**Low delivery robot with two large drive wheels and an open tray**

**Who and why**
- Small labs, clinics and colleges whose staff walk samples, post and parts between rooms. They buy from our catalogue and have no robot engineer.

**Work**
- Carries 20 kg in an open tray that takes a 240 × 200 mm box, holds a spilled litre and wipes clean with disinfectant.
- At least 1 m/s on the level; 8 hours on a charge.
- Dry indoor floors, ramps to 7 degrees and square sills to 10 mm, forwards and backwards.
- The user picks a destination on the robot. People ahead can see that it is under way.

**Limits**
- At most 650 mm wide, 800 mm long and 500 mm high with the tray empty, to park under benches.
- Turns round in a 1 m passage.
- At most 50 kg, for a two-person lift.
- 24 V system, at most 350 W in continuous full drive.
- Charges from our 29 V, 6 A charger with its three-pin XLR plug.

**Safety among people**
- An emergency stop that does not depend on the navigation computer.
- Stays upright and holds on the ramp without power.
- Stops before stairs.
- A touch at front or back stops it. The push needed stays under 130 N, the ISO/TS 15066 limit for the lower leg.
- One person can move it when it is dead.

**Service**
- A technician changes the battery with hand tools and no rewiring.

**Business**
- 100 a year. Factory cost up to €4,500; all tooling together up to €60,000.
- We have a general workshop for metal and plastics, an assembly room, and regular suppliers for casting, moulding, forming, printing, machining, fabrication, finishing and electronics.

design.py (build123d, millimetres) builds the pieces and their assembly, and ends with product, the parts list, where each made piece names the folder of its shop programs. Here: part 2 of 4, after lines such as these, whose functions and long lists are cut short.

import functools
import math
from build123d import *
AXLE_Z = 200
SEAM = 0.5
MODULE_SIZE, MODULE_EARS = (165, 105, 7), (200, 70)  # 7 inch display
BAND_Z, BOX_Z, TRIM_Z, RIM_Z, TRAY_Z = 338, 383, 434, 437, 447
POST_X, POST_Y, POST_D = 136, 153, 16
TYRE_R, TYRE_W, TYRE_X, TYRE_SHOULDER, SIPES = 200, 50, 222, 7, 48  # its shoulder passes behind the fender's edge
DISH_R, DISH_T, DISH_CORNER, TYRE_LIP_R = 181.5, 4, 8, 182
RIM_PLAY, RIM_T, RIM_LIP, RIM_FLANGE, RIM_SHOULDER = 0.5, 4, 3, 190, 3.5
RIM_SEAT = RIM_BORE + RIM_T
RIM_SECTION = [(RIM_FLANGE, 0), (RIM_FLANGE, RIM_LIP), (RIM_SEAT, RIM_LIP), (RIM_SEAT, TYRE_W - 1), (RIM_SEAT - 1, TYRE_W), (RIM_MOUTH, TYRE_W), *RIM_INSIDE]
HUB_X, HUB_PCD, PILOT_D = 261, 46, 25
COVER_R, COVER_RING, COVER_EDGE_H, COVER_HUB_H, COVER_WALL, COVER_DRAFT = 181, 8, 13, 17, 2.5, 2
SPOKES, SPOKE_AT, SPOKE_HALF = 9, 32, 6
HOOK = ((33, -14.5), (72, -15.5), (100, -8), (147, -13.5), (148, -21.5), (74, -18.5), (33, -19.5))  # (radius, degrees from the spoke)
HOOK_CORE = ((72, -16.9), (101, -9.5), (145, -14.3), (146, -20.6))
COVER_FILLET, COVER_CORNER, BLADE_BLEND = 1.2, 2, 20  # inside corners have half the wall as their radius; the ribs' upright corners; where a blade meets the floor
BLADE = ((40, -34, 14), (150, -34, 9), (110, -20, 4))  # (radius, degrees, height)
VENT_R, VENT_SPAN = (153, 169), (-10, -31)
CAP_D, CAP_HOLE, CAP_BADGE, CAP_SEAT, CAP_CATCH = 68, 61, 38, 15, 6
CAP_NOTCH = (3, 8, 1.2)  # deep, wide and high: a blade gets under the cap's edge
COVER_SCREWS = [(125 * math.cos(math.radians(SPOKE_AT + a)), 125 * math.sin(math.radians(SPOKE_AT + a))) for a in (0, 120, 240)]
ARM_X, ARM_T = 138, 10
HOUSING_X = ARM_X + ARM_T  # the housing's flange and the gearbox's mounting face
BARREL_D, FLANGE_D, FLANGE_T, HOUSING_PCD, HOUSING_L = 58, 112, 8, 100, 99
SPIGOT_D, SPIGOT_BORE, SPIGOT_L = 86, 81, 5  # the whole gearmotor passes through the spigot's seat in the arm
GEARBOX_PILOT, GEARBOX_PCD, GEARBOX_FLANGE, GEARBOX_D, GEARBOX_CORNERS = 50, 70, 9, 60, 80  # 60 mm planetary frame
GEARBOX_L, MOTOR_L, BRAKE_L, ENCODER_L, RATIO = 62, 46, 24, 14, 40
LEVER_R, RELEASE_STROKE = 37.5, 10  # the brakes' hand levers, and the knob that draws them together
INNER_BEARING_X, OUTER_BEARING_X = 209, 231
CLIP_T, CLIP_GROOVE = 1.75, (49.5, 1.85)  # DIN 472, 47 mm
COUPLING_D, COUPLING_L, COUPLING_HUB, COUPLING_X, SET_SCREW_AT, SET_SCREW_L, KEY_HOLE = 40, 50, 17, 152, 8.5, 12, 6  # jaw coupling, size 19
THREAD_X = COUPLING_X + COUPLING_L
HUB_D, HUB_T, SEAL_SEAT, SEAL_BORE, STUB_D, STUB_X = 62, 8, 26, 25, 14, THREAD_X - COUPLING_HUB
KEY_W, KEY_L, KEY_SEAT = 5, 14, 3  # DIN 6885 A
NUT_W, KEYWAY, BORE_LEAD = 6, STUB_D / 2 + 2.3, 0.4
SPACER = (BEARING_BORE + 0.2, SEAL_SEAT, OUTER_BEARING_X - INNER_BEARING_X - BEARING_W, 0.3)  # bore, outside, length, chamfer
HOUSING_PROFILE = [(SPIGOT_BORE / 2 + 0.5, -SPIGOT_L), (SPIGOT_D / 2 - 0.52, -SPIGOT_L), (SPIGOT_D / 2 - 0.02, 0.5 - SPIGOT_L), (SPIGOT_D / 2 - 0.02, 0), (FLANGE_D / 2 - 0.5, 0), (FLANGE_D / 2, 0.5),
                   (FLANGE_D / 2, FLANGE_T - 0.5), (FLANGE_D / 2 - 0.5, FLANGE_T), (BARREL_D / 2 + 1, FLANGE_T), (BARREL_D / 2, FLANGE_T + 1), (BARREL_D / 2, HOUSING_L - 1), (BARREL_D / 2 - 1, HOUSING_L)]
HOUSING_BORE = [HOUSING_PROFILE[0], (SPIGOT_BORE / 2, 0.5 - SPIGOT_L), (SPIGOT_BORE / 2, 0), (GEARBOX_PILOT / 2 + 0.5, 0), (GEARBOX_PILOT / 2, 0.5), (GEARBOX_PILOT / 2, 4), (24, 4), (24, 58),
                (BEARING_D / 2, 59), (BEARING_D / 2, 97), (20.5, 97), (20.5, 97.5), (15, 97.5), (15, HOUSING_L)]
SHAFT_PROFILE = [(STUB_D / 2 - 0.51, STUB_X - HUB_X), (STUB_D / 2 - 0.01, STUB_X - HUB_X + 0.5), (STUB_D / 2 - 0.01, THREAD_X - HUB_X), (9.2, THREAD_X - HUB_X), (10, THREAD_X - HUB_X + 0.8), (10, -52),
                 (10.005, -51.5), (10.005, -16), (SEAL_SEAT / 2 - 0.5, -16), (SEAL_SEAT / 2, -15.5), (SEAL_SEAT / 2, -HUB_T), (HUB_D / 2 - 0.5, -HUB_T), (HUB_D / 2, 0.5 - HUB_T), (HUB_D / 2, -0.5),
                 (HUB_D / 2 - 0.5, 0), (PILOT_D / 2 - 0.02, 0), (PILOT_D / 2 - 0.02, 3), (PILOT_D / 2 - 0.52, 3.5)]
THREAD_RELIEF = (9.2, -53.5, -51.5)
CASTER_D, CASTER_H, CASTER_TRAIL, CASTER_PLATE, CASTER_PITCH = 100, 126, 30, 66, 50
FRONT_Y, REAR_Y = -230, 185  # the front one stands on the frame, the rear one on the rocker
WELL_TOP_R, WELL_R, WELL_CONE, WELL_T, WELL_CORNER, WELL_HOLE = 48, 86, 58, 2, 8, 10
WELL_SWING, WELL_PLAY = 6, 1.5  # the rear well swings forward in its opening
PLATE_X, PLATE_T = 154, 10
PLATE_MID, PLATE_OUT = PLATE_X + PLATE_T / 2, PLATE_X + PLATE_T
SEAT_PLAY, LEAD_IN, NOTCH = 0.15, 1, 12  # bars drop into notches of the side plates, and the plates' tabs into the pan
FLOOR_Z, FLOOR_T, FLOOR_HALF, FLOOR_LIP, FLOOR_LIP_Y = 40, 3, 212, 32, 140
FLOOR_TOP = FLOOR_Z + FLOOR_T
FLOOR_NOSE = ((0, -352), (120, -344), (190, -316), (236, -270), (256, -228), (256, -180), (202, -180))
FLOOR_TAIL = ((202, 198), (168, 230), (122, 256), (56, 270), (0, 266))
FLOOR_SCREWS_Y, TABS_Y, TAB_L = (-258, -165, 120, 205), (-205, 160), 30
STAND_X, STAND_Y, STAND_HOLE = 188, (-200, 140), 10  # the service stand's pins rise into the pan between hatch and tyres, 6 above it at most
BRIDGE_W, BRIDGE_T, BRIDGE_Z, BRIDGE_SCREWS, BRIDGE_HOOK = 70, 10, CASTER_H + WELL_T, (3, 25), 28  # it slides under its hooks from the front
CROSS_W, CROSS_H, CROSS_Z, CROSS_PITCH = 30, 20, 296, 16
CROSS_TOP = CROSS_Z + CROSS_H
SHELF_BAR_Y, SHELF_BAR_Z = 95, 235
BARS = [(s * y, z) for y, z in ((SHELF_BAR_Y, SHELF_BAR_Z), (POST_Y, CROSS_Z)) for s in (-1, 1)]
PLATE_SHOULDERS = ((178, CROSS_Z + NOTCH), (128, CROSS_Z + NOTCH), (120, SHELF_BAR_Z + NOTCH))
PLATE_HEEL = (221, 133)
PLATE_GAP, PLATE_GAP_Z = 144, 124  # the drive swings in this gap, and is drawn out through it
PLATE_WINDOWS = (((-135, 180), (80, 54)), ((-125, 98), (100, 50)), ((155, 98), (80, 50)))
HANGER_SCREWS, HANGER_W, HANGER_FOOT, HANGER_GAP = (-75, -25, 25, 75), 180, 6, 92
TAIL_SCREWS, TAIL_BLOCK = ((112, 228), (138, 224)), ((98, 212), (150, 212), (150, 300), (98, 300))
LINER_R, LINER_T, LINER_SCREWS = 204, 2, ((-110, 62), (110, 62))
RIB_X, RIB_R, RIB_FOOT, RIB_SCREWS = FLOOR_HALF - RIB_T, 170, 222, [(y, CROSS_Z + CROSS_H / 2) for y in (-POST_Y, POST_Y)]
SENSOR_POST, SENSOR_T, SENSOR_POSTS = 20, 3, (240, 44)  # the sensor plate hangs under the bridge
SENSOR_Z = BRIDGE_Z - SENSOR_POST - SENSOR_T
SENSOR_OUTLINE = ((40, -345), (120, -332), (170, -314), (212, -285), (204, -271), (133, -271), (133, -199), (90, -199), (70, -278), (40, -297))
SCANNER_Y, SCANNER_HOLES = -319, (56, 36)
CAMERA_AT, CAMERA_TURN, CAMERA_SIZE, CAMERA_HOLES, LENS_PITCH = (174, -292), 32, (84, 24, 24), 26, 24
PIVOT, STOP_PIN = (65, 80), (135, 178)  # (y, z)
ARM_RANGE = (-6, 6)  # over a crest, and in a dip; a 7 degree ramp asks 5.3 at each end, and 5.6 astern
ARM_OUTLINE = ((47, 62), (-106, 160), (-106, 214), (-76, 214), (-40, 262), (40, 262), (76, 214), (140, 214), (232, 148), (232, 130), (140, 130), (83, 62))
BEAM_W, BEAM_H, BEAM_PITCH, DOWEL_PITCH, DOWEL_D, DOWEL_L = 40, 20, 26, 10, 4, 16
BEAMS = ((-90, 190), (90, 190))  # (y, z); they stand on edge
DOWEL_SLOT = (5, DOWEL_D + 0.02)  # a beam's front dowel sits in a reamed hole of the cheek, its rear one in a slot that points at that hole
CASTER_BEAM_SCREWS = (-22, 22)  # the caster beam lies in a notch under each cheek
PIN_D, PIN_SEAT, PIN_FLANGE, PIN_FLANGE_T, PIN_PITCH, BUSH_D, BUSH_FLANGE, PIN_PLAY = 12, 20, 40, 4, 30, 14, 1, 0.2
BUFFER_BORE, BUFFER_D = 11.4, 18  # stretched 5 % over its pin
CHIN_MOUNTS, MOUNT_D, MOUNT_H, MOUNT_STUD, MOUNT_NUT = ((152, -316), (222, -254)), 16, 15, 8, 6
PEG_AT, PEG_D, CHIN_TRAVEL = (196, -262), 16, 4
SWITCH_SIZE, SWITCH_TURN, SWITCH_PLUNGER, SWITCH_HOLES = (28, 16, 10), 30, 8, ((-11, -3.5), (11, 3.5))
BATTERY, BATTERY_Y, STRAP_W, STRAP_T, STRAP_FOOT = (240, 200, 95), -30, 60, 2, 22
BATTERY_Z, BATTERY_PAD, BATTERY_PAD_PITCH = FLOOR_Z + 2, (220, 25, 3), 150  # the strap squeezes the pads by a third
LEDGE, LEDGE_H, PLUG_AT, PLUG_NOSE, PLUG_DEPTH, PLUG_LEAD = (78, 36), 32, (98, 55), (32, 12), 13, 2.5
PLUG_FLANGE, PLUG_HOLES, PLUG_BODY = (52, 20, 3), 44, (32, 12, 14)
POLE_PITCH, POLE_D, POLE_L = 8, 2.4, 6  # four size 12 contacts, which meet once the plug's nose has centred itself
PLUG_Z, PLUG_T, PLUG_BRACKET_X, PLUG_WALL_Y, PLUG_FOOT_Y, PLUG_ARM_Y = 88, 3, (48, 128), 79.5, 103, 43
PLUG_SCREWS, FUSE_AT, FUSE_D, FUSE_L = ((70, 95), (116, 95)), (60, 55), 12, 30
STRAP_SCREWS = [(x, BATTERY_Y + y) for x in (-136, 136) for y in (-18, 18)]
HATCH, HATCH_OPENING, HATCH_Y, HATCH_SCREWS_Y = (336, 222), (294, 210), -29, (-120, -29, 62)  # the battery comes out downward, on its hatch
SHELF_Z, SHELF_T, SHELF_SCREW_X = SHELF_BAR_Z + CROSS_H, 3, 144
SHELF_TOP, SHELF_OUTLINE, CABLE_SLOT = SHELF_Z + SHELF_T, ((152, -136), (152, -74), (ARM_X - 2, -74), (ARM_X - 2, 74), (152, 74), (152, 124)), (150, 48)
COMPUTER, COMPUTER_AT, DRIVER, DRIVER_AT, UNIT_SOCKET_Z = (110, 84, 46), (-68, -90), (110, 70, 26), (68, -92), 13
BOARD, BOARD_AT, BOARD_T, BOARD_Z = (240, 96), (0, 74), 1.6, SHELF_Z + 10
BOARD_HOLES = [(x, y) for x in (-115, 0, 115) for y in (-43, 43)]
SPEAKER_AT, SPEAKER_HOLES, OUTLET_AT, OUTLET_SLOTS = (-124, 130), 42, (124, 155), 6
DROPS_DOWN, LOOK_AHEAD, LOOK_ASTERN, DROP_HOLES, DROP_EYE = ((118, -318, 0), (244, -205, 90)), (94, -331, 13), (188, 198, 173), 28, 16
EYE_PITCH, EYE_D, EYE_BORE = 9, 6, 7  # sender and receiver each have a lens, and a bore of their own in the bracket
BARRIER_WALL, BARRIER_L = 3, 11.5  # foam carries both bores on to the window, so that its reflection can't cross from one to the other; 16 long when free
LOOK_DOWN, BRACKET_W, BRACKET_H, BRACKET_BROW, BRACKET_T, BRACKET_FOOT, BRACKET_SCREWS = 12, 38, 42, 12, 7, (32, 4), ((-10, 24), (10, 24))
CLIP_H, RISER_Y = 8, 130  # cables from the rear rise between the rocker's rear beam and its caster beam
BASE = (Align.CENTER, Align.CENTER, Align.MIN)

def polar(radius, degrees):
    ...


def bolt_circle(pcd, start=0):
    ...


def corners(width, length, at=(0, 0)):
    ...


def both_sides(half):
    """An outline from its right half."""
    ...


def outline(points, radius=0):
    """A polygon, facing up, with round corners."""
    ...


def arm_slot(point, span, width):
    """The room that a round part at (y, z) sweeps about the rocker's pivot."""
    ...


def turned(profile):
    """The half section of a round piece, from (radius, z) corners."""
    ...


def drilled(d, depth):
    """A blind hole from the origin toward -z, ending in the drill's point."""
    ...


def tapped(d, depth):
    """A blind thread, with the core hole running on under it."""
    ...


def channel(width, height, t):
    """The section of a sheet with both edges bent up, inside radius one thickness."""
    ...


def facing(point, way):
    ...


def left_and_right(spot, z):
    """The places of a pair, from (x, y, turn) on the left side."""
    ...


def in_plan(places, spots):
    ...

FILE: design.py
# ---------------------------------------------------------------- wheel
def make_tyre():
    with BuildPart() as tyre:
        with BuildSketch(Plane.XZ) as section:
            add(outline([(RIM_SEAT + 0.05, 0), (TYRE_R, 0), (TYRE_R, TYRE_W), (TYRE_LIP_R, TYRE_W), (TYRE_LIP_R, TYRE_W - RIM_LIP), (RIM_SEAT + 0.05, TYRE_W - RIM_LIP)]))
            fillet(section.vertices().group_by(Axis.X)[-1], TYRE_SHOULDER)
        revolve()
        sipes = [Pos(TYRE_R, 0, TYRE_W / 2 + s * 13) * Rot(s * 25, 0, 0) for s in (1, -1)]
        with Locations(*[Rot(0, 0, k * 360 / SIPES) * sipe for k in range(SIPES) for sipe in sipes]):
            Box(5, 1.6, 18, mode=Mode.SUBTRACT)
    return tyre.part


def make_wheel_rim():
    with BuildPart() as rim:
        revolve(turned(RIM_SECTION))
    return rim.part


def make_wheel_dish():
    depth = HUB_X + DISH_T - TYRE_X
    with BuildPart() as dish:
        with Locations((0, 0, -DISH_T)):
            Cylinder(DISH_R, depth, align=BASE)
        fillet(dish.edges().sort_by(Axis.Z)[0], DISH_CORNER + DISH_T)
        offset(amount=-DISH_T, openings=dish.faces().sort_by(Axis.Z)[-1])
        CounterSinkHole(PILOT_D / 2, PILOT_D / 2 + 0.5, counter_sink_angle=90)
        with Locations(*bolt_circle(HUB_PCD)):
            Hole(4.5)
        with Locations(*[(x, -y) for x, y in COVER_SCREWS]):
            Hole(2.25)
    return dish.part


def cover_dome(drop, inner):
    """The section under the spokes' faces, lowered by `drop`."""
    with BuildSketch(Plane.XZ, mode=Mode.PRIVATE) as section:
        with BuildLine():
            crown = ThreePointArc((inner + 0.4, COVER_HUB_H - drop), (110, COVER_HUB_H - 0.5 - drop), (COVER_R - COVER_RING / 2, COVER_EDGE_H - 1.5 - drop))
            Polyline(crown @ 1, (COVER_R - COVER_RING / 2, 0), (inner, 0), crown @ 0)
        make_face()
    return section.sketch


def bay_outline(grow):
    """The hollow between two spokes, on the parting face."""
    pitch, heel, toe = 360 / SPOKES, CAP_D / 2 - 3, COVER_R + 12
    plan = outline([polar(heel, -SPOKE_HALF - 1), polar(105, 1 - SPOKE_HALF), polar(toe, -SPOKE_HALF - 1), polar(toe, SPOKE_HALF - pitch), polar(heel, SPOKE_HALF - pitch)])
    return offset(plan, grow - 0.3, kind=Kind.INTERSECTION, mode=Mode.PRIVATE)


def blade_plane(drop):
    """A bay's floor is a blade that rises toward the next spoke."""
    heel, tip, toe = (Vector(*polar(r, a), z - drop) for r, a, z in BLADE)
    return Plane(heel, z_dir=(tip - heel).cross(toe - heel))


def cover_ring(inset, radius):
    """The section of the bead round the cover's edge."""
    ring = COVER_R - COVER_RING + inset
    with BuildSketch(mode=Mode.PRIVATE) as section:
        add(outline([(ring - 0.1, 0), (COVER_R - inset, 0), (COVER_R - inset - 0.4, COVER_EDGE_H - inset), (ring + 0.3, COVER_EDGE_H - inset)]))
        fillet(section.vertices().group_by(Axis.Y)[-1], radius)
    return Plane.XZ * section.sketch


@functools.cache
def cover_form():
    """The wheel cover, filled in behind."""
    top, ring, hub, bore = COVER_HUB_H + 1, COVER_R - COVER_RING, CAP_D / 2 + 0.2, CAP_HOLE / 2
    lean, hook = top * math.tan(math.radians(COVER_DRAFT)), outline([polar(*p) for p in HOOK])
    with BuildPart(mode=Mode.PRIVATE) as bay:
        with BuildSketch() as mouth:
            add(bay_outline(lean))
            Circle(ring + lean, mode=Mode.INTERSECT)
            Circle(hub + 0.1, mode=Mode.SUBTRACT)
            add(offset(hook, -lean, kind=Kind.INTERSECTION, mode=Mode.PRIVATE), mode=Mode.SUBTRACT)
            fillet([v for v in mouth.vertices() if hub + 1 < Vector(v).length < ring], COVER_CORNER)
        extrude(amount=top - COVER_WALL, taper=COVER_DRAFT)
        mirror(about=Plane.XY.offset(top / 2), mode=Mode.REPLACE)
        split(bisect_by=blade_plane(0), keep=Keep.TOP)
        fillet([e for e in bay.edges().group_by(Axis.Z)[0] if blade_plane(0).contains(e.center())], BLADE_BLEND)
        fillet([e for e in bay.edges() if e.bounding_box().max.Z < COVER_HUB_H], COVER_FILLET)
    with BuildPart(mode=Mode.PRIVATE) as step:  # the hooked rib stands lower than the spokes
        extrude(offset(hook, 1, kind=Kind.INTERSECTION, mode=Mode.PRIVATE), top)
        revolve(cover_dome(2.5, hub - 5), mode=Mode.SUBTRACT)
        Cylinder(hub + 1, CAP_SEAT, align=BASE, mode=Mode.SUBTRACT)
    with BuildPart(mode=Mode.PRIVATE) as form:
        revolve(cover_dome(0, hub))
        revolve(cover_ring(0, 3))
        revolve(turned([(0, 0), (hub + 1, 0), (hub + 1, CAP_SEAT), (bore + 0.7, CAP_SEAT), (bore + 0.1, CAP_SEAT - 0.6), (bore, CAP_CATCH), (0, CAP_CATCH)]))
        for tool in (bay, step):
            with PolarLocations(0, SPOKES, SPOKE_AT):
                add(tool.part, mode=Mode.SUBTRACT)
    return form.part


def cover_hollow():
    """What the mould's core takes out from behind."""
    top, hub = COVER_HUB_H + 1, CAP_D / 2 + 1.7
    with BuildPart(mode=Mode.PRIVATE) as bay:
        extrude(bay_outline(COVER_WALL), top, taper=-COVER_DRAFT)
        split(bisect_by=blade_plane(COVER_WALL), keep=Keep.TOP)
    with BuildPart(mode=Mode.PRIVATE) as hook:
        extrude(outline([polar(*p) for p in HOOK_CORE], COVER_WALL), top, taper=COVER_DRAFT)
        revolve(cover_dome(2.5 + COVER_WALL, hub), mode=Mode.INTERSECT)
        fillet(hook.faces().sort_by(Axis.Z)[-1].edges(), COVER_FILLET)
    with BuildPart(mode=Mode.PRIVATE) as hollow:
        revolve(cover_dome(COVER_WALL, hub))
        with PolarLocations(0, SPOKES, SPOKE_AT):
            add(bay.part, mode=Mode.SUBTRACT)
        fillet([e for face in hollow.faces().filter_by(GeomType.REVOLUTION) for e in face.edges() if e.geom_type != GeomType.CIRCLE], COVER_FILLET)
        with PolarLocations(0, SPOKES, SPOKE_AT):
            add(hook.part)
        revolve(cover_ring(COVER_WALL, 1))
    return hollow.part


def make_wheel_cover():
    with BuildPart() as cover:
        add(cover_form())
        add(cover_hollow(), mode=Mode.SUBTRACT)
        Cone(CAP_HOLE / 2 + 1.6, CAP_HOLE / 2 + 1.5, CAP_CATCH, align=BASE, mode=Mode.SUBTRACT)
        with BuildSketch():
            with PolarLocations(0, SPOKES, SPOKE_AT):
                add(outline([polar(VENT_R[0], VENT_SPAN[0] - 4), polar(VENT_R[1], VENT_SPAN[0]), polar(VENT_R[1], sum(VENT_SPAN) / 2), polar(VENT_R[1], VENT_SPAN[1]), polar(VENT_R[0], VENT_SPAN[1] + 6)], 2))
        extrude(amount=COVER_EDGE_H, mode=Mode.SUBTRACT)
        with Locations(*COVER_SCREWS):
            Cone(3.9, 4.1, 14.5, align=BASE)
            Cone(1.75, 1.6, 13, align=BASE, mode=Mode.SUBTRACT)
    return cover.part


def make_hub_cap():
    r, leg = CAP_HOLE / 2 - 0.15, CAP_CATCH - CAP_SEAT - 0.1
    with BuildPart() as legs:  # barbs catch 0.65 deep, lead in at 25 degrees and let go at 49, under about 90 N
        revolve(turned([(r - 1.5, 1), (r, 1), (r, leg + 0.1), (r + 0.8, leg - 0.6), (r - 0.4, leg - 3.2), (r - 1.5, leg - 3.2)]), revolution_arc=20)
    with BuildPart() as cap:
        revolve(turned([(0, 0), (CAP_D / 2, 0), (CAP_D / 2, 2), (28, 5), (26.5, 5), (25, 3), (CAP_BADGE / 2 + 1, 3), (CAP_BADGE / 2, 4.5), (0, 4.5)]))
        with PolarLocations(0, 4, 35):
            add(legs.part)
        with PolarLocations(CAP_D / 2, 4):
            Box(*CAP_NOTCH, align=(Align.MAX, Align.CENTER, Align.MIN), mode=Mode.SUBTRACT)
    return cap.part


# ---------------------------------------------------------------- drive
def clip_groove():
    end = OUTER_BEARING_X - HOUSING_X
    return CLIP_GROOVE[0] / 2, end - CLIP_GROOVE[1], end


KEY_HOLE_AT = (0, -BARREL_D / 2, THREAD_X - SET_SCREW_AT - HOUSING_X)


def make_bearing_housing():
    with BuildPart() as housing:
        revolve(turned(HOUSING_PROFILE + HOUSING_BORE[:0:-1]))
        radius, start, end = clip_groove()
        with Locations((0, 0, start)):
            Cylinder(radius, end - start, align=BASE, mode=Mode.SUBTRACT)
        for pcd, d in ((HOUSING_PCD, 6.6), (GEARBOX_PCD, 5)):
            with Locations(*bolt_circle(pcd, 45)):
                Hole(d / 2)
        with Locations(facing(KEY_HOLE_AT, (0, -1, 0))):
            Hole(KEY_HOLE / 2, 10)  # a key reaches the coupling's set screw
    return housing.part


KEY_PLANE = Plane((STUB_D / 2 - KEY_SEAT, 0, (STUB_X + THREAD_X) / 2 - HUB_X), x_dir=(0, 0, 1), z_dir=(1, 0, 0))


def make_wheel_shaft():
    with BuildPart() as shaft:
        revolve(turned([(0, SHAFT_PROFILE[0][1]), *SHAFT_PROFILE, (0, SHAFT_PROFILE[-1][1])]))
        radius, start, end = THREAD_RELIEF
        revolve(turned([(radius, start), (12, start), (12, end), (radius, end)]), mode=Mode.SUBTRACT)
        with BuildSketch(KEY_PLANE):
            SlotOverall(KEY_L, KEY_W)
        extrude(amount=KEY_W, mode=Mode.SUBTRACT)
        with Locations(*bolt_circle(HUB_PCD)):
            Hole(4)
    return shaft.part


def ring_profile(bore, outside, length, edge=0.5):
    r, big = bore / 2, outside / 2
    return [(r + edge, 0), (big - edge, 0), (big, edge), (big, length - edge), (big - edge, length), (r + edge, length), (r, length - edge), (r, edge)]


def sleeve(bore, outside, length, edge=0.0):
    with BuildPart() as part:
        if edge:
            revolve(turned(ring_profile(bore, outside, length, edge)))
        else:
            Cylinder(outside / 2, length, align=BASE)
            Hole(bore / 2)
    return part.part


def make_bearing_spacer():
    return sleeve(*SPACER)


def jaws(inner, count, start):
    """Sectors of 30 degrees, out to the coupling's edge."""
    with BuildSketch(mode=Mode.PRIVATE) as plan:
        with PolarLocations(0, count, start):
            add(outline([(0, 0), polar(COUPLING_D, -15), polar(COUPLING_D, 15)]))
        Circle(COUPLING_D / 2, mode=Mode.INTERSECT)
        Circle(inner, mode=Mode.SUBTRACT)
    return plan.sketch


def make_coupling_hub():
    with BuildPart() as hub:
        revolve(turned([(STUB_D / 2 + 0.5, 0), (COUPLING_D / 2 - 0.5, 0), (COUPLING_D / 2, 0.5), (COUPLING_D / 2, COUPLING_HUB), (STUB_D / 2, COUPLING_HUB), (STUB_D / 2, 0.5)]))
        extrude(Pos(0, 0, COUPLING_HUB) * jaws(10, 3, 30), COUPLING_L - 2 * COUPLING_HUB - 1)
        Box(KEYWAY, KEY_W, COUPLING_HUB, align=(Align.MIN, Align.CENTER, Align.MIN), mode=Mode.SUBTRACT)  # DIN 6885 keyway
        with Locations(facing((0, COUPLING_D / 2, SET_SCREW_AT), (0, 1, 0))):
            Hole(2, COUPLING_D / 2)
    return hub.part


def make_coupling_spider():
    with BuildPart() as spider:
        with BuildSketch():
            add(jaws(8, 6, 0))
            Circle(9.5)
            Circle(6, mode=Mode.SUBTRACT)
        extrude(amount=COUPLING_L - 2 * COUPLING_HUB)
    return spider.part


def make_key():
    with BuildPart() as key:
        with BuildSketch():
            SlotOverall(KEY_L, KEY_W)
        extrude(amount=KEY_W)
    return key.part


def make_circlip():
    with BuildPart() as clip:
        revolve(turned([(CLIP_GROOVE[0] / 2 - 3.5, 0), (CLIP_GROOVE[0] / 2, 0), (CLIP_GROOVE[0] / 2, CLIP_T), (CLIP_GROOVE[0] / 2 - 3.5, CLIP_T)]), revolution_arc=325)
    return clip.part


def make_lock_nut():
    with BuildPart() as nut:
        revolve(turned([(10, 0), (16, 0), (16, 4), (13, NUT_W), (10, NUT_W)]))
        with PolarLocations(16, 4):
            Box(4, 4, NUT_W, align=BASE, mode=Mode.SUBTRACT)
    return nut.part


def make_v_ring():
    """V-25A as fitted: stretched onto the shaft, and squeezed from 7.5 to 6 wide."""
    with BuildPart() as seal:
        revolve(turned([(SEAL_BORE / 2, 6), (17, 6), (17, 2.8), (14.5, 2.3), (17.6, 0.7), (17, 0), (SEAL_BORE / 2, 2.1)]))
    return seal.part


MOTOR_Z = -GEARBOX_L - MOTOR_L
BRAKE_Z = MOTOR_Z - BRAKE_L
ENCODER_Z = BRAKE_Z - ENCODER_L
MOTOR_PLUG, BRAKE_PLUG, ENCODER_PLUG = (39, MOTOR_Z + 16), (36, BRAKE_Z + 10), (29, ENCODER_Z + 7)  # (from the axis, along it)
LEVER_Z, LEVER_T = BRAKE_Z + 10, 3
LEVER_SWING = round(math.degrees(math.asin(RELEASE_STROKE / 2 / LEVER_R)), 1)


def make_gearbox_case():
    r = GEARBOX_D / 2
    with BuildPart() as case:
        with BuildSketch():
            Rectangle(GEARBOX_D + 2, GEARBOX_D + 2)
            Circle(GEARBOX_CORNERS / 2, mode=Mode.INTERSECT)
            with Locations(*bolt_circle(GEARBOX_PCD, 45)):
                Circle(2.75, mode=Mode.SUBTRACT)
        extrude(amount=-GEARBOX_FLANGE)
        revolve(turned([(0, 3), (GEARBOX_PILOT / 2 - 0.5, 3), (GEARBOX_PILOT / 2 - 0.01, 2.5), (GEARBOX_PILOT / 2 - 0.01, -1), (r, -1), (r, -GEARBOX_L), (0, -GEARBOX_L)]))
        revolve(turned([(0, 3), (8.55, 3), (8.55, -16), (24, -16), (24, -52), (8, -52), (8, -GEARBOX_L), (0, -GEARBOX_L)]), mode=Mode.SUBTRACT)
    return case.part


def make_gearbox_output():
    end, shoulder = COUPLING_X + COUPLING_HUB - HOUSING_X, COUPLING_X - HOUSING_X
    with BuildPart() as output:
        revolve(turned([(0, end), (6.5, end), (6.99, end - 0.5), (6.99, shoulder), (8.5, shoulder), (8.5, -16.2), (23, -16.2), (23, -51.8), (5.5, -51.8), (5.5, -34), (0, -34)]))
        with BuildSketch(Plane((STUB_D / 2 - KEY_SEAT, 0, (end + shoulder) / 2), x_dir=(0, 0, 1), z_dir=(1, 0, 0))):
            SlotOverall(KEY_L, KEY_W)
        extrude(amount=KEY_W)
    return output.part


def make_motor_stator():
    with BuildPart() as stator:
        revolve(turned([(4.05, -GEARBOX_L), (29, -GEARBOX_L), (30, -GEARBOX_L - 1), (30, MOTOR_Z + 1), (29, MOTOR_Z), (4.05, MOTOR_Z), (4.05, MOTOR_Z + 7), (16.5, MOTOR_Z + 7), (16.5, -GEARBOX_L - 7), (4.05, -GEARBOX_L - 7)]))
        with Locations((0, MOTOR_PLUG[0] - 6, MOTOR_PLUG[1])):
            Box(14, 12, 22)
    return stator.part


def make_motor_rotor():
    with BuildPart() as rotor:
        revolve(turned([(0, -35), (5, -35), (5, -54), (4, -54), (4, -GEARBOX_L - 7.2), (16, -GEARBOX_L - 7.2), (16, MOTOR_Z + 7.2), (4, MOTOR_Z + 7.2), (4, ENCODER_Z + 4), (0, ENCODER_Z + 4)]))
    return rotor.part


def make_brake_magnet():
    with BuildPart() as magnet:
        revolve(turned([(5, BRAKE_Z), (27, BRAKE_Z), (28, BRAKE_Z + 1), (28, MOTOR_Z), (5, MOTOR_Z), (5, MOTOR_Z - 3), (23, MOTOR_Z - 3), (23, MOTOR_Z - 8), (5, MOTOR_Z - 8)]))
        with Locations((0, BRAKE_PLUG[0] - 5, BRAKE_PLUG[1])):
            Box(8, 10, 10)
        with Locations(*[facing((s * 28, 0, LEVER_Z), (s, 0, 0)) for s in (1, -1)]):
            Hole(2.05, 4)
    return magnet.part


def make_brake_lever():
    """A stirrup on two pins, which lifts the brake's armature."""
    with BuildPart() as lever:
        with BuildSketch(Plane.XY.offset(LEVER_Z)):
            Circle(31)
            Circle(28.8, mode=Mode.SUBTRACT)
            with Locations((0, 4)):
                Rectangle(70, 40, align=(Align.CENTER, Align.MAX), mode=Mode.INTERSECT)
        extrude(amount=3, both=True)
        with BuildSketch(Plane.XY.offset(LEVER_Z)):
            with Locations((0, -LEVER_R)):
                Circle(4)
                Rectangle(8, LEVER_R - 30, align=(Align.CENTER, Align.MIN))
                Circle(1, mode=Mode.SUBTRACT)
        extrude(amount=LEVER_T / 2, both=True)
        with Locations(*[facing((s * 24.5, 0, LEVER_Z), (s, 0, 0)) for s in (1, -1)]):
            Cylinder(2, 5.5, align=BASE)
    return lever.part


def make_brake_disc():
    with BuildPart() as disc:
        revolve(turned([(4, MOTOR_Z - 3.2), (22, MOTOR_Z - 3.2), (22, MOTOR_Z - 7.8), (4, MOTOR_Z - 7.8)]))
    return disc.part


def make_encoder_case():
    with BuildPart() as case:
        revolve(turned([(0, ENCODER_Z), (19, ENCODER_Z), (20, ENCODER_Z + 1), (20, BRAKE_Z), (5, BRAKE_Z), (5, BRAKE_Z - 2), (18, BRAKE_Z - 2), (18, ENCODER_Z + 2), (0, ENCODER_Z + 2)]))
        with Locations((0, ENCODER_PLUG[0] - 5, ENCODER_PLUG[1])):
            Box(14, 10, 8)
    return case.part


def make_encoder_disc():
    with BuildPart() as disc:
        revolve(turned([(4, BRAKE_Z - 4), (7, BRAKE_Z - 4), (7, BRAKE_Z - 7), (15, BRAKE_Z - 7), (15, BRAKE_Z - 8), (4, BRAKE_Z - 8)]))
    return disc.part


# ---------------------------------------------------------------- frame
END_TAP, EDGE_TAP = 14, 12
PINS = (PIVOT, STOP_PIN)
PIN_SCREWS = [(y + s * PIN_PITCH / 2, z) for y, z in PINS for s in (-1, 1)]
BRIDGE_SEATS = [(FRONT_Y - run, BRIDGE_Z) for run in BRIDGE_SCREWS]
BAR_SEATS = [(y + s * CROSS_PITCH / 2, z) for y, z in BARS for s in (-1, 1)]
PLATE_EDGE_TAPS = [*[((y, FLOOR_TOP, PLATE_T / 2), (0, -1, 0), 4) for y in FLOOR_SCREWS_Y + HATCH_SCREWS_Y], *[((*spot, PLATE_T / 2), (0, 1, 0), 5) for spot in BRIDGE_SEATS + BAR_SEATS]]


def side_plate_outline():
    front, hook = FRONT_Y - BRIDGE_W / 2 - 1, FRONT_Y + BRIDGE_W / 2 - BRIDGE_HOOK
    ledge, roof, half = BRIDGE_Z + BRIDGE_T / 2, BRIDGE_Z + BRIDGE_T + 2 * SEAT_PLAY, CROSS_W / 2 + SEAT_PLAY
    with BuildSketch(mode=Mode.PRIVATE) as side:
        add(outline([(front, FLOOR_TOP), (PLATE_HEEL[0], FLOOR_TOP), PLATE_HEEL, *both_sides(PLATE_SHOULDERS), (hook, roof + NOTCH), (hook, ledge), (front, ledge)], 4))
        slot = ((0, BRIDGE_Z), (2 * BRIDGE_W, BRIDGE_Z), (2 * BRIDGE_W, roof + LEAD_IN), (BRIDGE_HOOK, roof + LEAD_IN), (BRIDGE_HOOK - LEAD_IN, roof), (0, roof))
        add(outline([(FRONT_Y + BRIDGE_W / 2 - run, z) for run, z in slot]), mode=Mode.SUBTRACT)
        with Locations(*BARS):
            add(outline(both_sides([(half, 0), (half, NOTCH - LEAD_IN), (half + LEAD_IN, NOTCH)])), mode=Mode.SUBTRACT)
        with Locations(*[(y, FLOOR_TOP) for y in TABS_Y]):
            add(outline(both_sides([(TAB_L / 2, 0), (TAB_L / 2, LEAD_IN + 0.2 - FLOOR_T), (TAB_L / 2 - LEAD_IN, 0.2 - FLOOR_T)])))
        with Locations((0, PLATE_GAP_Z)):
            RectangleRounded(PLATE_GAP, 2 * PLATE_GAP, 55, align=(Align.CENTER, Align.MIN), mode=Mode.SUBTRACT)
        for at, size in PLATE_WINDOWS:
            with Locations(at):
                RectangleRounded(*size, 15, mode=Mode.SUBTRACT)
    return side.sketch


def make_side_plate():
    with BuildPart() as plate:
        extrude(side_plate_outline(), PLATE_T)
        for d, spots in ((PIN_SEAT, PINS), (4, PIN_SCREWS)):
            with Locations(*spots):
                Hole(d / 2)
        add([facing(at, out) * tapped(d, EDGE_TAP) for at, out, d in PLATE_EDGE_TAPS], mode=Mode.SUBTRACT)
    return plate.part


def cross_bar(half, width, height, taps, clear=(), end_taps=(), dowels=()):
    """A sawn bar across the robot: threads and clearance holes (d, spots) down through it, threads (d, y) and dowel holes (height) in its ends."""
    with BuildPart() as bar:
        Box(2 * half, width, height, align=BASE)
        for s in (1, -1):
            for d, y in end_taps:
                add(facing((s * half, y, height / 2), (s, 0, 0)) * tapped(d, END_TAP), mode=Mode.SUBTRACT)
            for z in dowels:
                add(facing((s * half, 0, z), (s, 0, 0)) * drilled(DOWEL_D, DOWEL_L / 2 + 2), mode=Mode.SUBTRACT)
        for d, spots in (*taps, *clear):
            with Locations(*spots):
                Hole(d / 2)
    return bar.part


BAR_HOLES = corners(2 * PLATE_MID, CROSS_PITCH)
BRIDGE = (PLATE_OUT, BRIDGE_W, BRIDGE_T, [(6, corners(CASTER_PITCH, CASTER_PITCH)), (4, corners(*SENSOR_POSTS))], [(5.5, [(s * PLATE_MID, -y) for s in (1, -1) for y in BRIDGE_SCREWS])])
CROSS_MEMBER = (RIB_X - SEAT_PLAY, CROSS_W, CROSS_H, [(5, [(x, 0) for x in HANGER_SCREWS])], [(5.5, [(-POST_X, 0), (POST_X, 0), *BAR_HOLES])], [(4, 0)])
SHELF_BAR = (PLATE_OUT, CROSS_W, CROSS_H, [(4, [(s * SHELF_SCREW_X, 0) for s in (-1, 1)])], [(5.5, BAR_HOLES)])
ARM_BEAM = (ARM_X, BEAM_W, BEAM_H, [], [], [(6, s * BEAM_PITCH / 2) for s in (1, -1)], [(BEAM_H + s * DOWEL_PITCH) / 2 for s in (1, -1)])
CASTER_BEAM_HOLES = [(s * (ARM_X + ARM_T / 2), y) for s in (1, -1) for y in CASTER_BEAM_SCREWS]
CASTER_BEAM = (HOUSING_X, BRIDGE_W, BRIDGE_T, [(6, corners(CASTER_PITCH, CASTER_PITCH))], [(5.5, CASTER_BEAM_HOLES)])


def make_bridge():
    return cross_bar(*BRIDGE)


def make_cross_member():
    return cross_bar(*CROSS_MEMBER)


def make_shelf_bar():
    return cross_bar(*SHELF_BAR)


def tapped_rod(d, length, threads):
    with BuildPart() as rod:
        Cylinder(d / 2, length, align=BASE)
        chamfer(rod.edges().filter_by(GeomType.CIRCLE), 0.5)
        add([Rot(180, 0, 0) * tapped(threads[0], END_TAP), Pos(0, 0, length) * tapped(threads[1], END_TAP)], mode=Mode.SUBTRACT)
    return rod.part


POST = (POST_D, TRIM_Z - CROSS_TOP, (5, 4))


def make_deck_post():
    return tapped_rod(*POST)


DROPS = [place for spot in DROPS_DOWN for place in left_and_right(spot, FLOOR_TOP)]
BRACKETS = left_and_right(LOOK_AHEAD, SENSOR_Z + SENSOR_T) + left_and_right(LOOK_ASTERN, FLOOR_TOP)
DROP_EARS = [(s * DROP_HOLES / 2, 0) for s in (-1, 1)]
CHIN_FEET, TAIL_FEET, PEGS = ([(s * x, y) for s in (1, -1) for x, y in spots] for spots in (CHIN_MOUNTS, TAIL_SCREWS, [PEG_AT]))
SWITCHES = [place * Pos(0, PEG_D / 2 + SWITCH_PLUNGER + SWITCH_SIZE[1] / 2) for place in left_and_right((*PEG_AT, SWITCH_TURN), FLOOR_TOP)]
FLOOR_SCREWS, HATCH_SCREWS = ([(s * PLATE_MID, y) for s in (1, -1) for y in row] for row in (FLOOR_SCREWS_Y, HATCH_SCREWS_Y))
PAN_SCREWS = [*corners(SPEAKER_HOLES, SPEAKER_HOLES, SPEAKER_AT), *in_plan(DROPS, DROP_EARS)]
FLOOR_TAPS = PAN_SCREWS + in_plan(BRACKETS[2:], BRACKET_SCREWS) + in_plan(SWITCHES, SWITCH_HOLES)
CLINCH_HOLE = 5.4  # M4

def floor_web():
    """The flat of the base pan, up to where its lips begin to bend."""
    root = FLOOR_HALF - 2 * FLOOR_T
    with BuildSketch(mode=Mode.PRIVATE) as plan:
        add(outline(both_sides([*FLOOR_NOSE, (FLOOR_NOSE[-1][0], -FLOOR_LIP_Y), (root, -FLOOR_LIP_Y), (root, FLOOR_LIP_Y), (FLOOR_TAIL[0][0], FLOOR_LIP_Y), *FLOOR_TAIL])))
        with Locations((0, FRONT_Y)):
            Circle(WELL_R + WELL_T + SEAM, mode=Mode.SUBTRACT)
        with Locations((0, REAR_Y - WELL_SWING / 2)):
            SlotCenterToCenter(WELL_SWING, 2 * (WELL_R + WELL_T + WELL_PLAY), rotation=90, mode=Mode.SUBTRACT)
        with Locations((0, REAR_Y + WELL_R)):
            Rectangle(WELL_R, WELL_R / 2, mode=Mode.SUBTRACT)
        with Locations((0, HATCH_Y)):
            RectangleRounded(*HATCH_OPENING, 8, mode=Mode.SUBTRACT)
        with Locations(*[(s * PLATE_MID, y) for s in (1, -1) for y in TABS_Y]):
            Rectangle(PLATE_T + 2 * SEAT_PLAY, TAB_L + 2 * SEAT_PLAY, mode=Mode.SUBTRACT)
        for d, spots in ((4.5, [*FLOOR_SCREWS, *HATCH_SCREWS, *PLUG_SCREWS]), (5.5, CHIN_FEET + TAIL_FEET), (STAND_HOLE, [(s * STAND_X, y) for s in (1, -1) for y in STAND_Y]), (PEG_D + 2 * CHIN_TRAVEL, PEGS), (DROP_EYE, in_plan(DROPS, [(0, 0)])),
                         (5, [SPEAKER_AT, *[(SPEAKER_AT[0] + x, SPEAKER_AT[1] + y) for x, y in [polar(11, a) for a in range(0, 360, 60)]]])):
            with Locations(*spots):
                Circle(d / 2, mode=Mode.SUBTRACT)
        with Locations(OUTLET_AT):
            with GridLocations(1, 14, 1, OUTLET_SLOTS):
                SlotOverall(44, 6, mode=Mode.SUBTRACT)
    return plan.sketch


def make_base_pan():
    with BuildPart() as pan:
        extrude(Plane.XZ * channel(2 * FLOOR_HALF, FLOOR_LIP, FLOOR_T), FLOOR_LIP_Y, both=True)
        Box(2 * (FLOOR_HALF - 2 * FLOOR_T), 2 * FLOOR_LIP_Y, FLOOR_T, align=BASE, mode=Mode.SUBTRACT)
        extrude(floor_web(), FLOOR_T)
        with Locations(*FLOOR_TAPS):
            Hole(1.5)
        with Locations(*[facing((0, y, z - FLOOR_Z), (1, 0, 0)) for y, z in LINER_SCREWS]):
            Hole(CLINCH_HOLE / 2)
    return pan.part


def hatch_outline():
    with BuildSketch(mode=Mode.PRIVATE) as plan:
        with Locations((0, HATCH_Y)):
            RectangleRounded(*HATCH, 8)
        with Locations(*HATCH_SCREWS, *STRAP_SCREWS):
            Circle(2.25, mode=Mode.SUBTRACT)
    return plan.sketch


def make_battery_hatch():
    with BuildPart() as hatch:
        extrude(hatch_outline(), FLOOR_T)
    return hatch.part


def unit_holes(size, at=(0, 0)):
    """The ears of the computer and the motor driver."""
    return corners(size[0] + 14, size[1] - 20, at)


UNIT_SCREWS = unit_holes(COMPUTER, COMPUTER_AT) + unit_holes(DRIVER, DRIVER_AT)
STANDOFFS = [(BOARD_AT[0] + x, BOARD_AT[1] + y) for x, y in BOARD_HOLES]
SHELF_SCREWS = corners(2 * SHELF_SCREW_X, 2 * SHELF_BAR_Y)


def cable_slot(grow=0):
    with BuildSketch(mode=Mode.PRIVATE) as plan:
        SlotOverall(CABLE_SLOT[0] + 2 * grow, CABLE_SLOT[1] + 2 * grow)
    return plan.sketch


def shelf_outline():
    with BuildSketch(mode=Mode.PRIVATE) as plan:
        add(outline(both_sides(SHELF_OUTLINE), 4))
        add(cable_slot(), mode=Mode.SUBTRACT)
        for d, spots in ((CLINCH_HOLE, UNIT_SCREWS), (4.2, STANDOFFS), (4.5, SHELF_SCREWS)):
            with Locations(*spots):
                Circle(d / 2, mode=Mode.SUBTRACT)
    return plan.sketch


def make_shelf():
    with BuildPart() as shelf:
        extrude(shelf_outline(), SHELF_T)
    return shelf.part


STRAP_HALF, STRAP_H = BATTERY[0] / 2 + 0.5 + STRAP_T, BATTERY_Z - FLOOR_Z + BATTERY[2] - 3 + STRAP_T


def make_battery_strap():
    """A hat section, its crown on z = 0 and its feet up."""
    t, x, h = STRAP_T, STRAP_HALF, STRAP_H
    with BuildPart() as strap:
        with BuildSketch(Plane.XZ) as section:
            add(outline(both_sides([(x, 0), (x, h - t), (x + STRAP_FOOT, h - t), (x + STRAP_FOOT, h), (x - t, h), (x - t, t)])))
            for spots, radius in ((((x, 0), (x - t, h)), 2 * t), (((x - t, t), (x, h - t)), t)):
                fillet([v for v in section.vertices() if (round(abs(v.X), 3), round(v.Y, 3)) in spots], radius)
        extrude(amount=STRAP_W / 2, both=True)
        with Locations(*[(u, v - BATTERY_Y) for u, v in STRAP_SCREWS]):
            Hole(CLINCH_HOLE / 2)
    return strap.part


# The plug bracket's x runs astern, from the middle of its wall and of its width.
PLUG_BRACKET = Pos(sum(PLUG_BRACKET_X) / 2, PLUG_WALL_Y, FLOOR_TOP) * Rot(0, 0, 90)
PLUG_BRACKET_W, PLUG_BRACKET_H = PLUG_BRACKET_X[1] - PLUG_BRACKET_X[0], PLUG_Z + PLUG_T - FLOOR_TOP
PLUG_TAPS = [(PLUG_AT[0] + s * PLUG_HOLES / 2, PLUG_AT[1]) for s in (-1, 1)]


def on_plug_bracket(*spots):
    return in_plan([PLUG_BRACKET.inverse()], spots)


def plug_arm_openings():
    with BuildSketch(mode=Mode.PRIVATE) as plan:
        with Locations(*on_plug_bracket(PLUG_AT)):
            RectangleRounded(PLUG_BODY[1] + 1, PLUG_BODY[0] + 1, 1)
        with Locations(*on_plug_bracket(FUSE_AT)):
            Circle(FUSE_D / 2 + 0.2)
    return plan.sketch


def make_plug_bracket():
    """A Z section: its foot stands on the pan, its arm reaches over the pack's ledge."""
    t, h, foot, arm = PLUG_T, PLUG_BRACKET_H, PLUG_FOOT_Y - PLUG_WALL_Y, PLUG_ARM_Y - PLUG_WALL_Y
    with BuildPart() as bracket:
        with BuildSketch(Plane.XZ) as section:
            add(outline([(-t / 2, 0), (foot, 0), (foot, t), (t / 2, t), (t / 2, h), (arm, h), (arm, h - t), (-t / 2, h - t)]))
            for spots, radius in ((((-t / 2, 0), (t / 2, h)), 2 * t), (((t / 2, t), (-t / 2, h - t)), t)):
                fillet([v for v in section.vertices() if (round(v.X, 3), round(v.Y, 3)) in spots], radius)
        extrude(amount=PLUG_BRACKET_W / 2, both=True)
        extrude(plug_arm_openings(), h, mode=Mode.SUBTRACT)
        for d, spots in ((CLINCH_HOLE, PLUG_SCREWS), (3, PLUG_TAPS)):
            with Locations(*on_plug_bracket(*spots)):
                Hole(d / 2)
    return bracket.part


CAMERAS = left_and_right((*CAMERA_AT, CAMERA_TURN), SENSOR_Z + SENSOR_T)
CAMERA_SCREWS = in_plan(CAMERAS, [(s * CAMERA_HOLES / 2, 0) for s in (-1, 1)])
SENSOR_SCREWS = corners(*SENSOR_POSTS, (0, FRONT_Y))
SCANNER_SCREWS = corners(*SCANNER_HOLES, (0, SCANNER_Y))
SENSOR_TAPS = SCANNER_SCREWS + in_plan(BRACKETS[:2], BRACKET_SCREWS)


def sensor_plate_outline():
    with BuildSketch(mode=Mode.PRIVATE) as plan:
        add(outline(both_sides(SENSOR_OUTLINE), 5))
        for d, spots in ((4.5, SENSOR_SCREWS), (3.4, CAMERA_SCREWS)):
            with Locations(*spots):
                Circle(d / 2, mode=Mode.SUBTRACT)
    return plan.sketch


def make_sensor_plate():
    with BuildPart() as plate:
        extrude(sensor_plate_outline(), SENSOR_T)
        with Locations(*SENSOR_TAPS):
            Hole(1.5)
    return plate.part


BRACKET_SEAT = Plane((0, 0, BRACKET_H), x_dir=(1, 0, 0), z_dir=(0, *polar(1, LOOK_DOWN)))
EYES = [(s * EYE_PITCH / 2, 0) for s in (-1, 1)]


def make_sensor_bracket():
    """A leaning wall on a foot; the floor sensor looks through it toward -y."""
    with BuildPart() as bracket:
        with BuildSketch(BRACKET_SEAT):
            with Locations((0, -BRACKET_BROW)):
                Rectangle(BRACKET_W, 2 * BRACKET_H, align=(Align.CENTER, Align.MIN))
            with Locations(*EYES):
                Circle(EYE_BORE / 2, mode=Mode.SUBTRACT)
            with Locations(*DROP_EARS):
                Circle(1.15, mode=Mode.SUBTRACT)
        extrude(amount=-BRACKET_T)
        split(bisect_by=Plane.XY, keep=Keep.TOP)
        with BuildSketch():
            with Locations((0, BRACKET_FOOT[0])):
                Rectangle(BRACKET_W, BRACKET_FOOT[0] - BRACKET_T, align=(Align.CENTER, Align.MAX))
            with Locations(*BRACKET_SCREWS):
                Circle(1.7, mode=Mode.SUBTRACT)
        extrude(amount=BRACKET_FOOT[1])
    return bracket.part


def make_light_barrier():
    """As fitted, squeezed between bracket and window."""
    with BuildPart() as barrier:
        with BuildSketch():
            SlotCenterToCenter(EYE_PITCH, EYE_BORE + 2 * BARRIER_WALL)
            with Locations(*EYES):
                Circle(EYE_BORE / 2, mode=Mode.SUBTRACT)
        extrude(amount=BARRIER_L)
    return barrier.part


# ---------------------------------------------------------------- bumpers
def make_chin_mount():
    with BuildPart() as mount:
        revolve(turned([(0, MOUNT_NUT), (2.5, MOUNT_NUT), (2.5, 0), (MOUNT_D / 2, 0), (MOUNT_D / 2, MOUNT_H), (2.5, MOUNT_H), (2.5, MOUNT_H + MOUNT_STUD), (0, MOUNT_H + MOUNT_STUD)]))
    return mount.part


def make_bumper_switch():
    """Its plunger points toward -y and ends in a flat pad."""
    with BuildPart() as switch:
        with BuildSketch():
            RectangleRounded(*SWITCH_SIZE[:2], 2)
            with Locations(*SWITCH_HOLES):
                Circle(1.6, mode=Mode.SUBTRACT)
        extrude(amount=SWITCH_SIZE[2])
        with Locations(facing((0, -SWITCH_SIZE[1] / 2, SWITCH_SIZE[2] / 2), (0, -1, 0))):
            Cylinder(2.5, SWITCH_PLUNGER, align=BASE)
        with Locations((0, -SWITCH_SIZE[1] / 2 - SWITCH_PLUNGER, SWITCH_SIZE[2] / 2)):
            Box(12, 2, 6, align=(Align.CENTER, Align.MIN, Align.CENTER))
    return switch.part


# ---------------------------------------------------------------- rocker and casters
BEAM_SCREWS, BEAM_DOWELS = (in_plan([Pos(*at) for at in BEAMS], spots) for spots in ([(0, s * BEAM_PITCH / 2) for s in (1, -1)], [(s * DOWEL_PITCH / 2, 0) for s in (1, -1)]))
ARM_DOWEL_HOLES, ARM_DOWEL_SLOTS = BEAM_DOWELS[1::2], BEAM_DOWELS[::2]
ARM_EDGE_TAPS = [((REAR_Y + y, BRIDGE_Z + BRIDGE_T, ARM_T / 2), (0, -1, 0), 5) for y in CASTER_BEAM_SCREWS]
ARM_TAPS = [(y, AXLE_Z + z) for y, z in bolt_circle(HOUSING_PCD, 45)]


def arm_outline():
    """One cheek of the rocker; the ends of its slot are the stops."""
    half = BRIDGE_W / 2 + SEAT_PLAY
    with BuildSketch(mode=Mode.PRIVATE) as side:
        add(outline(ARM_OUTLINE, 8))
        with Locations((REAR_Y, BRIDGE_Z + BRIDGE_T)):
            add(outline(both_sides([(half, 0), (half, -BRIDGE_T / 2), (half + LEAD_IN, -BRIDGE_T)])), mode=Mode.SUBTRACT)
        add(arm_slot(STOP_PIN, [-a for a in ARM_RANGE], BUFFER_D + 0.4), mode=Mode.SUBTRACT)
    return side.sketch


def make_rocker_arm():
    with BuildPart() as arm:
        extrude(arm_outline(), ARM_T)
        with Locations((0, AXLE_Z)):
            Hole(SPIGOT_D / 2)
        chamfer(arm.edges(Select.LAST).filter_by(GeomType.CIRCLE), BORE_LEAD)
        for d, spots in ((BUSH_D, [PIVOT]), (6, ARM_TAPS), (6.6, BEAM_SCREWS), (DOWEL_D, ARM_DOWEL_HOLES)):
            with Locations(*spots):
                Hole(d / 2)
        with BuildSketch():
            with Locations(*ARM_DOWEL_SLOTS):
                SlotOverall(*DOWEL_SLOT)
        extrude(amount=ARM_T, mode=Mode.SUBTRACT)
        add([facing(at, out) * tapped(d, EDGE_TAP) for at, out, d in ARM_EDGE_TAPS], mode=Mode.SUBTRACT)
    return arm.part


def make_arm_beam():
    return cross_bar(*ARM_BEAM)


def make_caster_beam():
    return cross_bar(*CASTER_BEAM)


# The pin goes in from outside; z = 0 is the side plate's outer face.
PIN_SHOULDER, PIN_TIP = HOUSING_X + BUSH_FLANGE + PIN_PLAY - PLATE_OUT, ARM_X - 2 - PLATE_OUT
PIN_PROFILE = [(PIN_D / 2 - 1.02, PIN_TIP), (PIN_D / 2 - 0.02, PIN_TIP + 1), (PIN_D / 2 - 0.02, PIN_SHOULDER), (PIN_SEAT / 2 - 0.82, PIN_SHOULDER), (PIN_SEAT / 2 - 0.02, PIN_SHOULDER + 0.8),
               (PIN_SEAT / 2 - 0.02, 0), (PIN_FLANGE / 2 - 0.5, 0), (PIN_FLANGE / 2, 0.5), (PIN_FLANGE / 2, PIN_FLANGE_T - 0.5), (PIN_FLANGE / 2 - 0.5, PIN_FLANGE_T)]
PIN_HOLES = [(0, s * PIN_PITCH / 2) for s in (1, -1)]


def make_arm_pin():
    with BuildPart() as pin:
        revolve(turned([(0, PIN_TIP), *PIN_PROFILE, (0, PIN_FLANGE_T)]))
        with Locations(*PIN_HOLES):
            Hole(2.25)
    return pin.part


def make_arm_bush():
    with BuildPart() as bush:
        revolve(turned([(PIN_D / 2 + 0.33, BUSH_FLANGE), (10, BUSH_FLANGE), (10, 0), (BUSH_D / 2 + 0.03, 0), (BUSH_D / 2 + 0.03, -ARM_T), (PIN_D / 2 + 0.03, -ARM_T), (PIN_D / 2 + 0.03, BUSH_FLANGE - 0.3)]))
    return bush.part


def well_section():
    """The inside of a caster's well, from its crown on z = 0 to its mouth."""
    depth = CASTER_H - FLOOR_Z
    with BuildSketch(mode=Mode.PRIVATE) as section:
        add(outline([(0, 0), (WELL_TOP_R, 0), (WELL_R, WELL_CONE), (WELL_R, depth), (0, depth)]))
        fillet([v for v in section.vertices() if v.X > 0 and v.Y < depth], WELL_CORNER)
    return section.sketch


def make_caster_well():
    with BuildPart() as well:
        revolve(Plane.XZ * well_section(), Axis.Z)
        offset(amount=WELL_T, openings=well.faces().sort_by(Axis.Z)[-1])
        for d, spots in ((WELL_HOLE, [(0, 0)]), (6.6, corners(CASTER_PITCH, CASTER_PITCH))):
            with Locations(*spots):
                Hole(d / 2, 2 * WELL_T)
    return well.part


# The caster's plate and fork share one origin, in the middle of the plate's upper face.
CASTER_AXLE = (0, CASTER_TRAIL, CASTER_D / 2 - CASTER_H)


def make_caster_plate():
    with BuildPart() as plate:
        with BuildSketch():
            RectangleRounded(CASTER_PLATE, CASTER_PLATE, 8)
            with Locations(*corners(CASTER_PITCH, CASTER_PITCH)):
                Circle(3.3, mode=Mode.SUBTRACT)
        extrude(amount=-3)
        revolve(turned([(0, -1), (24, -1), (24, -6), (22, -8), (6, -8), (6, -12.2), (10, -12.2), (10, -14), (0, -14)]))
        revolve(turned([(0, 0), (13, 0), (10, -2.5), (0, -2.5)]), mode=Mode.SUBTRACT)  # dished for the king pin
    return plate.part


def make_caster_fork():
    with BuildPart() as fork:
        revolve(turned([(6.05, -8.1), (24, -8.1), (25, -10), (25, -15), (12, -15), (12, -12.1), (6.05, -12.1)]))
        for x in (15.5, -18):
            extrude(Plane.YZ.offset(x) * outline([(-17, -10), (18, -10), (CASTER_TRAIL + 12, CASTER_AXLE[2] - 9), (CASTER_TRAIL - 10, CASTER_AXLE[2] - 9)], 4), 2.5)
        with Locations(facing(CASTER_AXLE, (1, 0, 0))):
            Cylinder(4, 38)
    return fork.part


def make_caster_wheel():
    with BuildPart() as wheel:
        with BuildSketch(Plane.XZ) as section:
            half = [(4.05, 15.3), (12, 15.3), (14, 6), (37, 6), (39, 14), (CASTER_D / 2, 14)]
            add(outline([*half, *[(r, -z) for r, z in reversed(half)]]))
            fillet(section.vertices().group_by(Axis.X)[-1], 7)
        revolve()
    return wheel.part


# ---------------------------------------------------------------- electrics
def make_power_board():
    with BuildPart() as board:
        with BuildSketch():
            Rectangle(*BOARD)
            with Locations(*BOARD_HOLES):
                Circle(1.6, mode=Mode.SUBTRACT)
        extrude(amount=BOARD_T)
    return board.part


def make_battery():
    with BuildPart() as battery:
        Box(*BATTERY, align=BASE)
        fillet(battery.edges().filter_by(Axis.Z), 8)
        with Locations((0, 0, BATTERY[2] - 3)):
            Box(BATTERY[0], STRAP_W + 1, 3, align=BASE, mode=Mode.SUBTRACT)
        chamfer(battery.edges().filter_by(Axis.Y).filter_by_position(Axis.Z, BATTERY[2] - 3.1, BATTERY[2] - 2.9), 2)
        with Locations((BATTERY[0] / 2, BATTERY[1] / 2, LEDGE_H)):
            Box(*LEDGE, BATTERY[2], align=(Align.MAX, Align.MAX, Align.MIN), mode=Mode.SUBTRACT)
        with Locations((PLUG_AT[0], PLUG_AT[1] - BATTERY_Y, LEDGE_H)):
            Box(PLUG_NOSE[0] + 0.4, PLUG_NOSE[1] + 0.4, PLUG_DEPTH + 1, align=(Align.CENTER, Align.CENTER, Align.MAX), mode=Mode.SUBTRACT)
        chamfer(battery.edges(Select.LAST).group_by(Axis.Z)[-1], PLUG_LEAD)
        with Locations((PLUG_AT[0], PLUG_AT[1] - BATTERY_Y, LEDGE_H)):
            with GridLocations(POLE_PITCH, 1, 4, 1):
                Hole(POLE_D / 2, PLUG_DEPTH + POLE_L + 1)
    return battery.part


def make_battery_plug():
    """z = 0 is the underside of the bracket's arm."""
    nose, hanging = PLUG_Z - BATTERY_Z - LEDGE_H + PLUG_DEPTH, (Align.CENTER, Align.CENTER, Align.MAX)
    with BuildPart() as plug:
        Box(*PLUG_NOSE, nose, align=hanging)
        chamfer(plug.edges().group_by(Axis.Z)[0], PLUG_LEAD)
        with GridLocations(POLE_PITCH, 1, 4, 1):
            Cylinder(POLE_D / 2, nose + POLE_L, align=hanging)
        with BuildSketch():
            RectangleRounded(*PLUG_FLANGE[:2], 3)
            with GridLocations(PLUG_HOLES, 1, 2, 1):
                Circle(1.7, mode=Mode.SUBTRACT)
        extrude(amount=-PLUG_FLANGE[2])
        Box(*PLUG_BODY, align=BASE)
    return plug.part


def make_fuse_holder():
    """Its cap on z = 0, thread and body below."""
    with BuildPart() as holder:
        revolve(turned([(0, -FUSE_L), (5, -FUSE_L), (5, -12), (FUSE_D / 2, -12), (FUSE_D / 2, 0), (7.5, 0), (7.5, 3), (6, 3), (6, 10), (0, 10)]))
    return holder.part


def make_fuse_nut():
    with BuildPart() as nut:
        with BuildSketch():
            RegularPolygon(7.5, 6, major_radius=False)
            Circle(FUSE_D / 2, mode=Mode.SUBTRACT)
        extrude(amount=4)
    return nut.part


def make_battery_pad():
    with BuildPart() as pad:
        Box(*BATTERY_PAD, align=BASE)
    return pad.part


def make_cable_clip():
    with BuildPart() as clip:
        with BuildSketch():
            RectangleRounded(16, 16, 2)
        extrude(amount=2)
        with BuildSketch(Plane.XZ):
            Rectangle(4, CLIP_H, align=(Align.CENTER, Align.MIN))
            with Locations((0, CLIP_H)):
                Circle(4)
                Circle(2.6, mode=Mode.SUBTRACT)
        extrude(amount=3, both=True)
    return clip.part


def finned_unit(size, sockets):
    """A finned case on a base plate with four ears."""
    with BuildPart() as unit:
        with BuildSketch():
            RectangleRounded(size[0] + 24, size[1], 4)
            with Locations(*unit_holes(size)):
                Circle(2.25, mode=Mode.SUBTRACT)
        extrude(amount=3)
        Box(*size, align=BASE)
        with Locations((0, 0, size[2] - 6)):
            with GridLocations(8, 1, 13, 1):
                Box(5, size[1], 6, align=BASE, mode=Mode.SUBTRACT)
        with Locations(*[(x, y * size[1] / 2, UNIT_SOCKET_Z) for x, y in sockets]):
            Box(12, 8, 9)
    return unit.part


COMPUTER_SOCKETS = [*[(x, 1) for x in (-45, -30, -15, 0, 15, 30, 45)], *[(x, -1) for x in (-45, -15, 15, 45)]]
DRIVER_SOCKETS = COMPUTER_SOCKETS[:7]


def make_computer():
    with BuildPart() as computer:
        add(finned_unit(COMPUTER, COMPUTER_SOCKETS))
        with Locations((-COMPUTER[0] / 2 + 3, COMPUTER[1] / 2 - 8, COMPUTER[2] - 8)):
            Cylinder(4, 70, align=BASE)  # aerial
    return computer.part


def make_motor_driver():
    return finned_unit(DRIVER, DRIVER_SOCKETS)


def make_scanner():
    with BuildPart() as scanner:
        with BuildSketch():
            RectangleRounded(SCANNER_HOLES[0] + 10, SCANNER_HOLES[1] + 14, 5)
            with Locations(*corners(*SCANNER_HOLES)):
                Circle(1.7, mode=Mode.SUBTRACT)
        extrude(amount=5)
        revolve(turned([(0, 5), (25, 5), (25, 18), (23, 19), (23, 34), (24, 35), (24, 38), (22, 40), (0, 40)]))
        with Locations((26, 0, 10), (-26, 0, 10)):  # field output, data
            Box(8, 12, 8)
    return scanner.part


def make_camera():
    with BuildPart() as camera:
        Box(*CAMERA_SIZE, align=BASE)
        fillet(camera.edges().filter_by(Axis.Y), 5)
        with Locations(*[facing((k * LENS_PITCH, -CAMERA_SIZE[1] / 2, CAMERA_SIZE[2] / 2), (0, -1, 0)) for k in (-1, 0, 1)]):
            Cylinder(6, 3.5, align=BASE)
            Cylinder(3.5, 3.5, align=BASE, mode=Mode.SUBTRACT)
        with Locations((-CAMERA_HOLES / 2, 0), (CAMERA_HOLES / 2, 0)):
            Cylinder(1.5, 7, align=BASE, mode=Mode.SUBTRACT)
        with Locations((0, 0, CAMERA_SIZE[2])):
            Box(12, 8, 8)
    return camera.part


def make_display_module():
    with BuildPart() as module:
        Box(*MODULE_SIZE, align=BASE)
        with BuildSketch():
            RectangleRounded(MODULE_EARS[0] + 10, MODULE_EARS[1] + 12, 4)
            with Locations(*corners(*MODULE_EARS)):
                Circle(1.7, mode=Mode.SUBTRACT)
        extrude(amount=-1.5)
        with Locations((0, 0, -9.5)):
            Box(90, 56, 8, align=BASE)
    return module.part


def make_speaker():
    with BuildPart() as speaker:
        with BuildSketch():
            RectangleRounded(SPEAKER_HOLES + 10, SPEAKER_HOLES + 10, 5)
            with Locations(*corners(SPEAKER_HOLES, SPEAKER_HOLES)):
                Circle(1.7, mode=Mode.SUBTRACT)
        extrude(amount=3)
        revolve(turned([(0, 3), (23, 3), (14, 12), (16, 12), (16, 22), (0, 22)]))
        Cone(21, 8, 7, align=BASE, mode=Mode.SUBTRACT)
    return speaker.part


def make_drop_sensor():
    with BuildPart() as sensor:
        with BuildSketch():
            SlotCenterToCenter(DROP_HOLES, 14)
            with Locations((-DROP_HOLES / 2, 0), (DROP_HOLES / 2, 0)):
                Circle(1.7, mode=Mode.SUBTRACT)
        extrude(amount=3)
        Box(18, 18, 14, align=BASE)
        with Locations(*EYES):
            Cylinder(EYE_D / 2, 4)
    return sensor.part
